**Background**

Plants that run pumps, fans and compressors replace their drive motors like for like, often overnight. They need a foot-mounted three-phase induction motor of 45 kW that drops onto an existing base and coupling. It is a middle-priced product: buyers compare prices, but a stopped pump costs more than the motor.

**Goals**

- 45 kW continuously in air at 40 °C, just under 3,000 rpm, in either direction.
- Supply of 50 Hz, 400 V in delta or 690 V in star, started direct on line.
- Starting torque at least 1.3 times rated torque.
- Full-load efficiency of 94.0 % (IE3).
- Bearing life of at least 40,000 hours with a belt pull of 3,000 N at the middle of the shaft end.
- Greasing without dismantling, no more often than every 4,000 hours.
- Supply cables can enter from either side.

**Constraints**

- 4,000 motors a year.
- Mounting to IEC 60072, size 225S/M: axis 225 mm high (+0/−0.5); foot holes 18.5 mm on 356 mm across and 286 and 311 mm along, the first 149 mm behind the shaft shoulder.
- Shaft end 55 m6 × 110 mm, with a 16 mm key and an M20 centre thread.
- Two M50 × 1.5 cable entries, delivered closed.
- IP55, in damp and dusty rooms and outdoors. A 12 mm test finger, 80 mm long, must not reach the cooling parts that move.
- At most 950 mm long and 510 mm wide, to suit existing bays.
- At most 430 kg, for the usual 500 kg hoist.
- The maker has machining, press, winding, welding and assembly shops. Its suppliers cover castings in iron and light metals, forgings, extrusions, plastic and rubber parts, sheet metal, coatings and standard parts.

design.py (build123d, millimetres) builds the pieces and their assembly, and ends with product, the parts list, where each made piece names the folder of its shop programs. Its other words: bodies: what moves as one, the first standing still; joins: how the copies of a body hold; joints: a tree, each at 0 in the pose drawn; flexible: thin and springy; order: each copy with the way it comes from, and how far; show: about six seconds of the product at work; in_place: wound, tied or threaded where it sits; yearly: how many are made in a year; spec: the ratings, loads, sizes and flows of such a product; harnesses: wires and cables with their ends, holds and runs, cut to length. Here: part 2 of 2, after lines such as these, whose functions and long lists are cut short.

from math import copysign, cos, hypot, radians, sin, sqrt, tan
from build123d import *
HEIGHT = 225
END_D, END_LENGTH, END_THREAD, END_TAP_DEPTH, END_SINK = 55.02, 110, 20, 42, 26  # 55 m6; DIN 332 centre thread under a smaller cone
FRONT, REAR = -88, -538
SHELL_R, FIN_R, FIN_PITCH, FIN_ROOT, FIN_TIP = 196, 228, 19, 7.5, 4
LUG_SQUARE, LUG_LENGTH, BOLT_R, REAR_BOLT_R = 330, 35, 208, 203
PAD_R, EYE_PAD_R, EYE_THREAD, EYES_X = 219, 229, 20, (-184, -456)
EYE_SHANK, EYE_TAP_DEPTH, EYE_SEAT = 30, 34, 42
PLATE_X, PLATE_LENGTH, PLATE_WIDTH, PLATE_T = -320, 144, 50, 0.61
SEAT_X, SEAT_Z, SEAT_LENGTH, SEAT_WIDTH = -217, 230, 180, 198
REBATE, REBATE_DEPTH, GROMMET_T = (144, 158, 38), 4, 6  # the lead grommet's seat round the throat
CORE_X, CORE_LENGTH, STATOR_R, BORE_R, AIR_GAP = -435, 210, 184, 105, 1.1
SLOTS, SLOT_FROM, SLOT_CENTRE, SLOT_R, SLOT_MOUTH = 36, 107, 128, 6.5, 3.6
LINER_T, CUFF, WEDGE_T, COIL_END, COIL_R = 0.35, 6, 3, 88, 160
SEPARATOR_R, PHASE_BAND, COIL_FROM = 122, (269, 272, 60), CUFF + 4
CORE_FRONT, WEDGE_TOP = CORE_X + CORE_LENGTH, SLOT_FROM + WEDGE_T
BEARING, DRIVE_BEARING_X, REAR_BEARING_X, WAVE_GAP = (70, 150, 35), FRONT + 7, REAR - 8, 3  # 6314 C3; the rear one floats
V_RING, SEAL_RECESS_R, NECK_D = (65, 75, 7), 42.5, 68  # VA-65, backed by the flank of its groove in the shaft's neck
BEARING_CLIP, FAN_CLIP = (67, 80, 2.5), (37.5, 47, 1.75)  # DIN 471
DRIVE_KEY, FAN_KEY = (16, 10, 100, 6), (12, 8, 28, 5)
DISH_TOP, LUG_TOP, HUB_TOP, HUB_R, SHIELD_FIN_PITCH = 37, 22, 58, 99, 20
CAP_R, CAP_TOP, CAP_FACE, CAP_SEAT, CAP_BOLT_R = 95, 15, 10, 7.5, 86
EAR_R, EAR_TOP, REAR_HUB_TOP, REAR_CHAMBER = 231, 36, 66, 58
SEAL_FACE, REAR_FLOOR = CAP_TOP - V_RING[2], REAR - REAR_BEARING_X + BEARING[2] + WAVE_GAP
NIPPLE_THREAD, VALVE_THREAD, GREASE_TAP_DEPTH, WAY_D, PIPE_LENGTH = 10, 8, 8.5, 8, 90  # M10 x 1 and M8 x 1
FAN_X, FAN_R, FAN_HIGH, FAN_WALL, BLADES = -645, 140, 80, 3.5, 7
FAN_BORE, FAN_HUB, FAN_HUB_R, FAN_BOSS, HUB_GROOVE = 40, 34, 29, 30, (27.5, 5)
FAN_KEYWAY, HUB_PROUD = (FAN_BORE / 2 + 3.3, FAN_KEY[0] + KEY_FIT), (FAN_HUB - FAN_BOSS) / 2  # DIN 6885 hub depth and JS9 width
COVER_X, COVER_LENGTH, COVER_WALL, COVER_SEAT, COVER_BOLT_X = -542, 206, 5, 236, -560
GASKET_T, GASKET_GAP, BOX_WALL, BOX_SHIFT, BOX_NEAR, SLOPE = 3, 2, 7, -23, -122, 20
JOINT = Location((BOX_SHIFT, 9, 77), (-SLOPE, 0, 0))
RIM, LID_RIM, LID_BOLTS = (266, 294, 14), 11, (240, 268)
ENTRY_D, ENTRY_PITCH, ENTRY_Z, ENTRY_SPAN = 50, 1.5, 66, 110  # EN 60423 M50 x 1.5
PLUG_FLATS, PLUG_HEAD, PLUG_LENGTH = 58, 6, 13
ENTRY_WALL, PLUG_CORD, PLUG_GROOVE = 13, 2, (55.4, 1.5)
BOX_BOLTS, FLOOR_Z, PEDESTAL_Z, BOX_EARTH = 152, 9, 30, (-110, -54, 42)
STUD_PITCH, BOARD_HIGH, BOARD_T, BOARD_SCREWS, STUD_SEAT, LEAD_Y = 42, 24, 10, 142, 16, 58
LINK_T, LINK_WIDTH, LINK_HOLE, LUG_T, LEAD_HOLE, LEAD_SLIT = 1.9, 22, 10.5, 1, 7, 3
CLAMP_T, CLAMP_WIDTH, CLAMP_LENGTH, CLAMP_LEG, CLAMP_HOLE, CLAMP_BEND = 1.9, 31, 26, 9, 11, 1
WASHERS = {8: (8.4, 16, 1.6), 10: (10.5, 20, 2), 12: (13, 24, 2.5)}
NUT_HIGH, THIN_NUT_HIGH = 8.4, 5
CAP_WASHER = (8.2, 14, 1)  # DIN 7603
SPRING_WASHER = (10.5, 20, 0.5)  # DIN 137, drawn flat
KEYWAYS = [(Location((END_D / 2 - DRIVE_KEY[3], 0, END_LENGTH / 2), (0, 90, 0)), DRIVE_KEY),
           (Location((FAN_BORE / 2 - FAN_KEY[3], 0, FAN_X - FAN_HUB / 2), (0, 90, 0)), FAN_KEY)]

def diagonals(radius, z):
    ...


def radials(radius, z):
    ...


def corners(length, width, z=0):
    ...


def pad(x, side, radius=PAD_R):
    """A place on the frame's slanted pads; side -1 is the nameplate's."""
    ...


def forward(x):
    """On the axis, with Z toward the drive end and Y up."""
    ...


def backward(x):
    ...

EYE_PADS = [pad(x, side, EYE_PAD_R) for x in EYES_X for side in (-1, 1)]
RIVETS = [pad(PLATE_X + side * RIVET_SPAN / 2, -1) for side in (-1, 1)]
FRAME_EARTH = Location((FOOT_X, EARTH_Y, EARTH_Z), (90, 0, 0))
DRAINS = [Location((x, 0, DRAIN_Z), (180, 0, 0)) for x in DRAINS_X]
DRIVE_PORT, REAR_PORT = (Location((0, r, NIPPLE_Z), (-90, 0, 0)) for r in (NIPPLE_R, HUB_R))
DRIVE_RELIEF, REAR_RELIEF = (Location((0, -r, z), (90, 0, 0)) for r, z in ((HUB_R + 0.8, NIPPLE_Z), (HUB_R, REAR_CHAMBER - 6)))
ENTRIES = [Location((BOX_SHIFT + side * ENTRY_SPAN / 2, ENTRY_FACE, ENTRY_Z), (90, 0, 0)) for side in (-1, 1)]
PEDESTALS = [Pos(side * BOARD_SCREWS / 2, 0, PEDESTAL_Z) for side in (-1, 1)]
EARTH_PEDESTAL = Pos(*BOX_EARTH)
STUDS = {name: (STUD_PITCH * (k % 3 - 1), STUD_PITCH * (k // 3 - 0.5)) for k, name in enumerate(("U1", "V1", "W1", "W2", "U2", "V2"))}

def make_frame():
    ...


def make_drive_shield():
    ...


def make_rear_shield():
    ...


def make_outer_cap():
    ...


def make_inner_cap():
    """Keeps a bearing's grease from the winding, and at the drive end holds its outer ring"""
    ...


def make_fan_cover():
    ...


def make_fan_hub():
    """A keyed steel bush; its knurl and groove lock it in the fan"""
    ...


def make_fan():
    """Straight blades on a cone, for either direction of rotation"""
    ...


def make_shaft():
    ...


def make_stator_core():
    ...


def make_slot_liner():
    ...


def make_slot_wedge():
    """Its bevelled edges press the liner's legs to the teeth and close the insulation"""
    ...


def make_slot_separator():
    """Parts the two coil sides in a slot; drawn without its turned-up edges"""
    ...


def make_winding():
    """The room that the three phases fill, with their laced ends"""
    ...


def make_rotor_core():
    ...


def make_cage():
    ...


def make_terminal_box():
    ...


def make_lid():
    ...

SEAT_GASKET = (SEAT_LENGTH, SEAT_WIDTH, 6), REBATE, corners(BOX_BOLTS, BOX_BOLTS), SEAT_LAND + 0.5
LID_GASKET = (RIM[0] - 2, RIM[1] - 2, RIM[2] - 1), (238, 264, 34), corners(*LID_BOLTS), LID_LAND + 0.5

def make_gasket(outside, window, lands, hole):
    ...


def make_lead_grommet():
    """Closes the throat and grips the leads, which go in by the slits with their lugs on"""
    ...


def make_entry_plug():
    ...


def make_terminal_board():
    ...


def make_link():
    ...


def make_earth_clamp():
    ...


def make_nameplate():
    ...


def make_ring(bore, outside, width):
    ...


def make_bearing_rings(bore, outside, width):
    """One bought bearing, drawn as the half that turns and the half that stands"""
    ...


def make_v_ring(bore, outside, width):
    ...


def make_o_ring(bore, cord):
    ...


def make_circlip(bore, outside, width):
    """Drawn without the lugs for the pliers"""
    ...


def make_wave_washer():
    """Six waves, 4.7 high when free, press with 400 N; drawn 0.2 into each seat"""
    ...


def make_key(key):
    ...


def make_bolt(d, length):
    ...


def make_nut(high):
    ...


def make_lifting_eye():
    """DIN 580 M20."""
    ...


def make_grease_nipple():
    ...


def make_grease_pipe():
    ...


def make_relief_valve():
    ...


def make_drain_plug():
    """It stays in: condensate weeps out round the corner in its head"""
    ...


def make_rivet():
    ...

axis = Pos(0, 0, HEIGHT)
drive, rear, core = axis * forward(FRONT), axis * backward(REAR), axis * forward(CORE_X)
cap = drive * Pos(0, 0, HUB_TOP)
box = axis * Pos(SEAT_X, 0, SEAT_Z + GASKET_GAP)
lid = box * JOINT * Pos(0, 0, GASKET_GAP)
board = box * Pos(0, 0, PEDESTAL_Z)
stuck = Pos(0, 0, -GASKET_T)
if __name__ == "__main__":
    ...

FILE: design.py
    slots = [core * Rot(0, 0, 360 / SLOTS * k) * Pos(0, 0, -CUFF) for k in range(SLOTS)]
    earths = [axis * FRAME_EARTH, box * EARTH_PEDESTAL]
    link_z = BOARD_HIGH + THIN_NUT_HIGH + LUG_T + NUT_HIGH
    washer_z = link_z + LINK_T
    spring_z = washer_z + WASHERS[10][2]
    inner_ring, outer_ring = make_bearing_rings(*BEARING)
    cap_seats = [end * place for end, z in ((cap, CAP_SEAT), (rear, REAR_HUB_TOP)) for place in diagonals(CAP_BOLT_R, z)]
    fan = axis * backward(FAN_X) * Rot(0, 0, 180)
    inner_cap, separator = make_inner_cap(), make_slot_separator()
    liner, wedge, nut, plug, eye = make_slot_liner(), make_slot_wedge(), make_nut(NUT_HIGH), make_entry_plug(), make_lifting_eye()
    washer_10, washer_12, spring = make_ring(*WASHERS[10]), make_ring(*WASHERS[12]), make_ring(*SPRING_WASHER)
    assembly = Compound(children=[
        axis * make_frame(),  # Frame-1
        core * make_stator_core(),  # Stator core-1
        *[place * liner for place in slots],  # Slot liner
        *[place * wedge for place in slots],  # Slot wedge
        *[place * Pos(SEPARATOR_R, 0, 0) * separator for place in slots],  # Slot separator
        *[core * Pos(0, 0, z) * make_ring(*PHASE_BAND) for z in (CORE_LENGTH + COIL_FROM, -COIL_FROM - PHASE_BAND[2])],  # Phase band
        core * make_winding(),  # Winding-1
        axis * forward(0) * make_shaft(),  # Shaft-1
        core * make_rotor_core(),  # Rotor core-1
        core * make_cage(),  # Rotor cage-1
        axis * forward(0) * KEYWAYS[0][0] * make_key(DRIVE_KEY),  # Drive key-1
        axis * forward(0) * KEYWAYS[1][0] * make_key(FAN_KEY),  # Fan key-1
        axis * forward(DRIVE_BEARING_X) * inner_ring,  # Drive bearing inner ring-1
        axis * forward(DRIVE_BEARING_X) * outer_ring,  # Drive bearing outer ring-1
        axis * backward(REAR_BEARING_X) * inner_ring,  # Rear bearing inner ring-1
        axis * backward(REAR_BEARING_X) * outer_ring,  # Rear bearing outer ring-1
        axis * forward(DRIVE_BEARING_X + BEARING[2]) * make_circlip(*BEARING_CLIP),  # Bearing circlip-1
        axis * backward(REAR_BEARING_X - BEARING[2]) * make_circlip(*BEARING_CLIP),  # Bearing circlip-2
        axis * backward(FAN_X - FAN_HUB) * make_circlip(*FAN_CLIP),  # Fan circlip-1
        rear * Pos(0, 0, REAR_FLOOR - WAVE_GAP) * make_wave_washer(),  # Wave washer-1
        drive * make_drive_shield(),  # Drive shield-1
        rear * make_rear_shield(),  # Rear shield-1
        *[axis * place * inner_cap for place in (backward(FRONT), forward(REAR))],  # Inner cap
        cap * make_outer_cap(),  # Outer cap-1
        *[end * Pos(0, 0, z) * make_v_ring(*V_RING) for end, z in ((cap, SEAL_FACE), (rear, REAR_HUB_TOP))],  # Shaft seal
        *[drive * place * washer_12 for place in diagonals(BOLT_R, LUG_TOP)],  # Shield washer
        *[rear * place * washer_12 for place in diagonals(REAR_BOLT_R, EAR_TOP)],  # Shield washer
        *[drive * place * make_bolt(12, 45) for place in diagonals(BOLT_R, LUG_TOP + WASHERS[12][2])],  # Drive shield bolt
        *[rear * place * make_bolt(12, 60) for place in diagonals(REAR_BOLT_R, EAR_TOP + WASHERS[12][2])],  # Rear shield bolt
        *[place * make_ring(*CAP_WASHER) for place in cap_seats],  # Cap washer
        *[place * Pos(0, 0, CAP_WASHER[2]) * make_bolt(8, 80) for place in cap_seats],  # Cap bolt
        rear * REAR_PORT * make_grease_pipe(),  # Grease pipe-1
        *[place * make_grease_nipple() for place in (drive * DRIVE_PORT, rear * REAR_PORT * Pos(0, 0, PIPE_LENGTH))],  # Grease nipple
        *[place * make_relief_valve() for place in (drive * DRIVE_RELIEF, rear * REAR_RELIEF)],  # Relief valve
        fan * make_fan_hub(),  # Fan hub-1
        fan * Pos(0, 0, HUB_PROUD) * make_fan(),  # Fan-1
        axis * backward(COVER_X) * make_fan_cover(),  # Fan cover-1
        *[rear * place * washer_10 for place in radials(COVER_SEAT, REAR - COVER_BOLT_X)],  # Washer
        *[rear * place * make_bolt(10, 20) for place in radials(COVER_SEAT + WASHERS[10][2], REAR - COVER_BOLT_X)],  # Cover bolt
        box * stuck * make_gasket(*SEAT_GASKET),  # Seat gasket-1
        axis * Pos(SEAT_X, 0, SEAT_Z - REBATE_DEPTH) * make_lead_grommet(),  # Lead grommet-1
        box * make_terminal_box(),  # Terminal box-1
        *[box * place * washer_10 for place in corners(BOX_BOLTS, BOX_BOLTS, FLOOR_Z)],  # Box washer
        *[box * place * make_bolt(10, 30) for place in corners(BOX_BOLTS, BOX_BOLTS, FLOOR_Z + WASHERS[10][2])],  # Box bolt
        board * make_terminal_board(),  # Terminal board-1
        *[box * place * Pos(0, 0, BOARD_T) * make_ring(*WASHERS[8]) for place in PEDESTALS],  # Board washer
        *[box * place * Pos(0, 0, BOARD_T + WASHERS[8][2]) * make_bolt(8, 25) for place in PEDESTALS],  # Board screw
        *[board * Location((*at, STUD_SEAT), (180, 0, 0)) * make_bolt(10, 40) for at in STUDS.values()],  # Terminal stud
        *[board * Pos(*at, BOARD_HIGH) * make_nut(THIN_NUT_HIGH) for at in STUDS.values()],  # Stud nut
        *[board * Pos(*at, link_z - NUT_HIGH) * nut for at in STUDS.values()],  # Terminal nut
        *[board * Pos(k * STUD_PITCH, 0, link_z) * make_link() for k in (-1, 0, 1)],  # Link
        *[board * Pos(*at, washer_z) * washer_10 for at in STUDS.values()],  # Terminal washer
        *[board * Pos(*at, spring_z) * spring for at in STUDS.values()],  # Spring washer
        *[board * Pos(*at, spring_z + SPRING_WASHER[2]) * nut for at in STUDS.values()],  # Terminal nut
        *[place * make_earth_clamp() for place in earths],  # Earth clamp
        *[place * Pos(0, 0, CLAMP_T) * spring for place in earths],  # Spring washer
        *[place * Pos(0, 0, CLAMP_T + SPRING_WASHER[2]) * make_bolt(10, 25) for place in earths],  # Earth bolt
        lid * stuck * make_gasket(*LID_GASKET),  # Lid gasket-1
        lid * make_lid(),  # Lid-1
        *[lid * place * make_bolt(8, 25) for place in corners(*LID_BOLTS, LID_RIM)],  # Lid bolt
        *[box * place * Pos(0, 0, PLUG_GROOVE[1] / 2) * make_o_ring(ENTRY_D, PLUG_CORD) for place in ENTRIES],  # Plug seal
        *[box * place * Rot(0, 0, turn) * plug for place, turn in zip(ENTRIES, (0, 30))],  # Entry plug
        *[axis * place * eye for place in EYE_PADS[1:3]],  # Lifting eye
        axis * pad(PLATE_X, -1) * make_nameplate(),  # Nameplate-1
        *[axis * place * Pos(0, 0, PLATE_T) * make_rivet() for place in RIVETS],  # Drive rivet
        *[axis * place * make_drain_plug() for place in DRAINS],  # Drain plug
    ])


def copies(name, last, first=1):
    return [f"{name}-{k}" for k in range(first, last + 1)]


def put(names, way, travel):
    return {"put": [names] if isinstance(names, str) else names, "from": list(way), "travel": travel}


def iron(folder):
    return {"folder": folder, "material": "cast iron", "finish": PAINT}


def male(d, pitch, length):
    return [{"male": True, "d": d, "pitch": pitch, "from": [0, 0, 0], "to": [0, 0, -length]}]


def lead(name, length):
    """One end of a phase, sleeved and lugged on the bench, with the slack to lift it over its stud"""
    x, y = STUDS[name]
    side, floor = (1 if y > 0 else -1), HEIGHT + SEAT_Z + GASKET_GAP
    out = [0, side * sin(radians(15)), cos(radians(15))]
    root = [CORE_FRONT + 54 + x / 3, COIL_R * out[1], HEIGHT + COIL_R * out[2]]
    clear = [root[0] - 14 + x / 5, side * (LEAD_Y - 6), HEIGHT + SHELL_R]  # leads it over the rounded ledge in the throat
    lug = [SEAT_X + x, y, floor + PEDESTAL_Z + BOARD_HIGH + THIN_NUT_HIGH]
    return {"name": f"Lead {name}", "after": "Winding-1",
            "ends": {"coil": {"on": "Winding-1", "by": "weld", "at": root, "out": out},  # brazed and laced on before impregnation
                     "stud": {"on": f"Terminal stud-{list(STUDS).index(name) + 1}", "by": "ring M10", "at": lug, "out": [0, side, 0], "row": [0, 0, 1],
                              "after": "Board screw-1"}},
            "holds": {"grommet": {"by": "Lead grommet-1", "at": [SEAT_X + x, side * LEAD_Y, floor - GROMMET_T / 2], "along": [0, 0, 1],
                                  "after": "Lead grommet-1"}},
            "runs": [{"via": ["coil", length, clear, "grommet", 105, "stud"], "cover": "sleeve"}],
            "wires": [[name, "coil.1", "stud.1", f"10 mm2 silicone {dict(U='brown', V='black', W='grey')[name[0]]}", PHASE_AMPS]]}


PAINT, VOLTS, PHASE_AMPS = "#66676b paint", 400, 45
AHEAD, BEHIND, ABOVE, BELOW, NEAR, FAR = (1, 0, 0), (-1, 0, 0), (0, 0, 1), (0, 0, -1), (0, -1, 0), (0, 1, 0)
OFF_JOINT = Plane(JOINT).z_dir
OFF_COVER = [Plane(backward(0) * place).z_dir for place in radials(COVER_SEAT, 0)]
OFF_PADS = [Plane(place).z_dir for place in EYE_PADS]

product = {
    "name": "Three-phase induction motor, IEC 225S/M, foot mounted",
    "yearly": 4000,
    "pieces": {
        "Frame": iron("frame"), "Drive shield": iron("drive_shield"), "Rear shield": iron("rear_shield"), "Outer cap": iron("outer_cap"),
        "Inner cap": iron("inner_cap"), "Fan cover": iron("fan_cover"), "Lid": iron("lid"),
        "Terminal box": iron("terminal_box") | {"threads": [{"male": False, "d": ENTRY_D, "pitch": ENTRY_PITCH, "from": place.position,
                                                             "to": (place * Pos(0, 0, -ENTRY_WALL)).position} for place in ENTRIES]},
        "Stator core": {"folder": "stator_core", "material": "electrical steel M400-50A", "finish": "steel"},
        "Rotor core": {"folder": "rotor_core", "material": "electrical steel M400-50A", "finish": "steel"},
        "Rotor cage": {"folder": "rotor_cage", "material": "aluminium A356", "finish": "aluminium"},
        "Winding": {"folder": "winding", "material": "copper winding", "finish": "copper"},
        "Slot liner": {"folder": "slot_liner", "material": "polyester film", "finish": "white plastic"},
        "Slot separator": {"folder": "slot_separator", "material": "polyester film", "finish": "white plastic"},
        "Phase band": {"folder": "phase_band", "material": "insulation winding", "finish": "white plastic"},
        "Slot wedge": {"folder": "slot_wedge", "material": "G10 laminate", "finish": "#b9b574 plastic"},
        "Shaft": {"folder": "shaft", "material": "steel C45", "finish": "steel"},
        "Fan": {"folder": "fan", "material": "PP", "finish": "black plastic"},
        "Fan hub": {"folder": "fan_hub", "material": "free-cutting steel 11SMnPb30", "finish": "zinc steel"},
        "Entry plug": {"folder": "entry_plug", "material": "PA6-GF30", "finish": "#66676b plastic", "threads": male(ENTRY_D, ENTRY_PITCH, PLUG_LENGTH)},
        "Terminal board": {"folder": "terminal_board", "material": "BMC", "finish": "#d8d2c0 plastic"},
        "Link": {"folder": "link", "material": "brass C260", "finish": "brass"},
        "Earth clamp": {"folder": "earth_clamp", "material": "steel DC01", "finish": "zinc steel"},
        "Nameplate": {"folder": "nameplate", "material": "stainless steel 304", "finish": "black paint"},
        "Seat gasket": {"folder": "seat_gasket", "material": "foam", "finish": "black rubber"},  # closed-cell EPDM
        "Lid gasket": {"folder": "lid_gasket", "material": "foam", "finish": "black rubber"},  # closed-cell EPDM
        "Lead grommet": {"folder": "lead_grommet", "material": "silicone", "finish": "black rubber"},
        **{f"{end} bearing {ring} ring": {"bought": "ball bearing 6314 C3"} for end in ("Drive", "Rear") for ring in ("inner", "outer")},
        "Shaft seal": {"bought": "V-ring seal VA-65", "material": "rubber NBR", "finish": "black rubber"},
        "Plug seal": {"bought": "ORING 50x2", "material": "rubber NBR", "finish": "black rubber"},
        "Drain plug": {"bought": "self-draining rubber plug IP55 for an 8 mm hole", "material": "rubber NBR", "finish": "black rubber"},
        "Wave washer": {"bought": "bearing preload wave washer 149x133x0.8, six waves, 400 N", "material": "spring steel", "finish": "blackened steel", "flexible": True},
        **{name: {"bought": f"circlip DIN 471 {size}", "material": "spring steel", "finish": "blackened steel", "flexible": True}
           for name, size in (("Bearing circlip", "70x2.5"), ("Fan circlip", "40x1.75"))},
        "Drive key": {"bought": "parallel key DIN 6885 A 16x10x100", "material": "steel C45", "finish": "steel"},
        "Fan key": {"bought": "parallel key DIN 6885 A 12x8x28", "material": "steel C45", "finish": "steel"},
        "Lifting eye": {"bought": "eye bolt DIN 580 M20", "material": "steel", "finish": PAINT, "threads": male(EYE_THREAD, 2.5, EYE_SHANK)},
        "Grease nipple": {"bought": "grease nipple DIN 71412 A M10x1", "material": "steel", "finish": "blackened steel", "threads": male(NIPPLE_THREAD, 1, 5.5)},
        "Grease pipe": {"bought": "grease nipple extension M10x1 x 90", "material": "steel", "finish": "zinc steel",
                        "threads": [*male(NIPPLE_THREAD, 1, 7), {"male": False, "d": NIPPLE_THREAD, "pitch": 1, "from": [0, 0, PIPE_LENGTH],
                                                                 "to": [0, 0, PIPE_LENGTH - GREASE_TAP_DEPTH]}]},
        "Relief valve": {"bought": "grease relief valve M8x1, opens at 0.05 bar", "material": "steel", "finish": "zinc steel", "threads": male(VALVE_THREAD, 1, 5.5)},
        "Drive rivet": {"bought": "grooved drive rivet ISO 8746 2.5x6", "material": "stainless steel 304", "finish": "steel"},
        "Drive shield bolt": {"bought": "ISO4017 M12x45", "finish": PAINT}, "Rear shield bolt": {"bought": "ISO4017 M12x60"},
        "Cap bolt": {"bought": "ISO4017 M8x80", "finish": PAINT}, "Cover bolt": {"bought": "ISO4017 M10x20", "finish": PAINT},
        "Box bolt": {"bought": "ISO4017 M10x30"}, "Lid bolt": {"bought": "ISO4017 M8x25", "finish": PAINT},
        "Board screw": {"bought": "ISO4017 M8x25"}, "Board washer": {"bought": "ISO7089 M8"}, "Earth bolt": {"bought": "ISO4017 M10x25"},
        "Shield washer": {"bought": "ISO7089 M12", "finish": PAINT}, "Washer": {"bought": "ISO7089 M10", "finish": PAINT},
        "Box washer": {"bought": "ISO7089 M10"}, "Spring washer": {"bought": "DIN137 M10"},
        "Cap washer": {"bought": "sealing washer DIN 7603 A 8x14x1", "material": "copper", "finish": PAINT},
        "Terminal stud": {"bought": "ISO4017 M10x40", "material": "brass", "finish": "brass"},
        "Stud nut": {"bought": "ISO4035 M10", "material": "brass", "finish": "brass"},
        "Terminal nut": {"bought": "ISO4032 M10", "material": "brass", "finish": "brass"},
        "Terminal washer": {"bought": "ISO7089 M10", "material": "brass", "finish": "brass"},
    },
    "bodies": {"stator": ["Frame-1"],
               "rotor": ["Shaft-1", "Rotor core-1", "Rotor cage-1", "Drive key-1", "Fan key-1", "Fan hub-1", "Fan-1", "Drive bearing inner ring-1",
                         "Rear bearing inner ring-1", *copies("Bearing circlip", 2), "Fan circlip-1", *copies("Shaft seal", 2)]},
    # Bolts other than terminals and earth bolts are set with thread locker, and spigots with sealant, which no join names
    "joins": [["Stator core-1", "Frame-1", "press"], ["Rotor core-1", "Shaft-1", "press"],  # shrunk on warm
              ["Rotor cage-1", "Rotor core-1", "overmould"], ["Fan-1", "Fan hub-1", "overmould"],
              ["Seat gasket-1", "Terminal box-1", "glue"], ["Lid gasket-1", "Lid-1", "glue"],
              *[[name, "Stator core-1", "glue"] for name in copies("Slot liner", SLOTS)],
              *[[name, "Winding-1", "glue"] for piece in ("Slot liner", "Slot separator", "Slot wedge") for name in copies(piece, SLOTS)],
              *[[name, "Winding-1", "glue"] for name in copies("Phase band", 2)],
              *[[name, "Shaft-1", "press"] for name in ("Drive bearing inner ring-1", "Rear bearing inner ring-1", "Drive key-1", "Fan key-1")],
              *[[name, "Shaft-1", "snap"] for name in (*copies("Bearing circlip", 2), "Fan circlip-1")],
              *[[name, "Shaft-1", "press"] for name in copies("Shaft seal", 2)],
              *[[name, "Frame-1", "press"] for name in copies("Drive rivet", 2) + copies("Drain plug", 2)]],
    "joints": [{"name": "shaft", "type": "hinge", "on": "stator", "moves": "rotor", "at": [0, 0, HEIGHT], "axis": AHEAD}],
    "harnesses": [lead(name, length) for name, length in zip(STUDS, (122, 95, 81) * 2)],
    "order": [
        {"put": ["Frame-1"]},
        {"group": "wound stator", "steps": [{"put": ["Stator core-1"]}, put(copies("Slot liner", SLOTS), AHEAD, 240),
                                            # Separators and bands go in between the lower and the upper coils
                                            put(copies("Slot separator", SLOTS), AHEAD, 240),
                                            {"put": ["Winding-1"], "in_place": "wound"},  # coils are wound on formers and drawn in
                                            {"put": copies("Phase band", 2), "in_place": "wound"}, put(copies("Slot wedge", SLOTS), AHEAD, 320)]},
        put("@wound stator", BEHIND, 420),  # into the frame at 150 C
        {"group": "rotor", "steps": [{"put": ["Rotor core-1"]}, put("Rotor cage-1", AHEAD, 280),  # cast in place from this end
                                     put("Shaft-1", BEHIND, 620),  # now the air-gap face is ground between centres, and the rotor balanced
                                     put("Inner cap-1", AHEAD, 230), put("Inner cap-2", BEHIND, 180),
                                     put(["Drive bearing inner ring-1", "Drive bearing outer ring-1"], AHEAD, 200), put("Bearing circlip-1", AHEAD, 170),
                                     put(["Rear bearing inner ring-1", "Rear bearing outer ring-1"], BEHIND, 150), put("Bearing circlip-2", BEHIND, 120)]},
        put("@rotor", AHEAD, 620),  # the balance weights differ from rotor to rotor and aren't drawn
        # A guide stud in each inner cap leads it to its shield until the first cap bolts are in
        put("Drive shield-1", AHEAD, 220), put(copies("Shield washer", 4), AHEAD, 40), put(copies("Drive shield bolt", 4), AHEAD, 70),
        put("Outer cap-1", AHEAD, 170), put(copies("Cap washer", 4), AHEAD, 30), put(copies("Cap bolt", 4), AHEAD, 100), put("Shaft seal-1", AHEAD, 150),
        put("Wave washer-1", BEHIND, 120), put("Rear shield-1", BEHIND, 160), put(copies("Shield washer", 8, 5), BEHIND, 40),
        put(copies("Rear shield bolt", 4), BEHIND, 80), put(copies("Cap washer", 8, 5), BEHIND, 30), put(copies("Cap bolt", 8, 5), BEHIND, 100),
        put("Shaft seal-2", BEHIND, 110), put("Grease pipe-1", ABOVE, 20), put(copies("Grease nipple", 2), ABOVE, 20), put(copies("Relief valve", 2), BELOW, 60),
        {"group": "fan", "steps": [{"put": ["Fan hub-1"]}, put("Fan-1", BEHIND, 60)]},  # moulded round the hub
        put("Fan key-1", FAR, 20), put("@fan", BEHIND, 60), put("Fan circlip-1", BEHIND, 60), put("Fan cover-1", BEHIND, 200),
        *[put(f"{name}-{k + 1}", way, 30) for k, way in enumerate(OFF_COVER) for name in ("Washer", "Cover bolt")],
        {"group": "box", "steps": [{"put": ["Terminal box-1"]}, put("Seat gasket-1", BELOW, 20)]},
        put("Lead grommet-1", ABOVE, 20), put("@box", ABOVE, 40), put(copies("Box washer", 4), ABOVE, 130), put(copies("Box bolt", 4), ABOVE, 150),
        {"group": "board", "steps": [{"put": ["Terminal board-1"]}, put(copies("Terminal stud", 6), BELOW, 60), put(copies("Stud nut", 6), ABOVE, 40)]},
        put("@board", ABOVE, 110), put(copies("Board washer", 2), ABOVE, 110), put(copies("Board screw", 2), ABOVE, 120),
        put(copies("Terminal nut", 6), ABOVE, 80), put(copies("Link", 3), ABOVE, 80),
        put(copies("Terminal washer", 6), ABOVE, 80), put(copies("Spring washer", 6), ABOVE, 80), put(copies("Terminal nut", 12, 7), ABOVE, 80),
        put("Earth clamp-2", ABOVE, 110), put("Spring washer-8", ABOVE, 110), put("Earth bolt-2", ABOVE, 120),
        {"group": "lid", "steps": [{"put": ["Lid-1"]}, put("Lid gasket-1", -OFF_JOINT, 20)]},
        put("@lid", OFF_JOINT, 60), put(copies("Lid bolt", 4), OFF_JOINT, 110),
        put(copies("Plug seal", 2), NEAR, 20), put(copies("Entry plug", 2), NEAR, 30),
        put("Earth clamp-1", NEAR, 30), put("Spring washer-7", NEAR, 30), put("Earth bolt-1", NEAR, 40),
        put(copies("Drain plug", 2), BELOW, 60), put("Lifting eye-1", OFF_PADS[1], 40), put("Lifting eye-2", OFF_PADS[2], 40),
        put("Nameplate-1", OFF_PADS[0], 20), put(copies("Drive rivet", 2), OFF_PADS[0], 20), put("Drive key-1", FAR, 20)],
    "show": [{"move": {"shaft": 360}, "seconds": 2}, {"move": {"shaft": 2160}, "seconds": 4, "steady": True}],
    "spec": {"volts": VOLTS, "watts": 45000, "ip": 55, "size": [858, 456, 605], "grams": 390000,
             "loads": [{"joint": "shaft", "newton_metres": 145}, {"on": "Shaft-1", "newtons": 3000, "way": BELOW, "at": [END_LENGTH / 2, 0, HEIGHT]}],
             "mates": [["Frame-1", "IEC 225M feet"], ["Shaft-1", "keyed shaft 55"], ["Shaft-1", "M20"], ["Terminal box-1", "M50x1.5"]]},
}
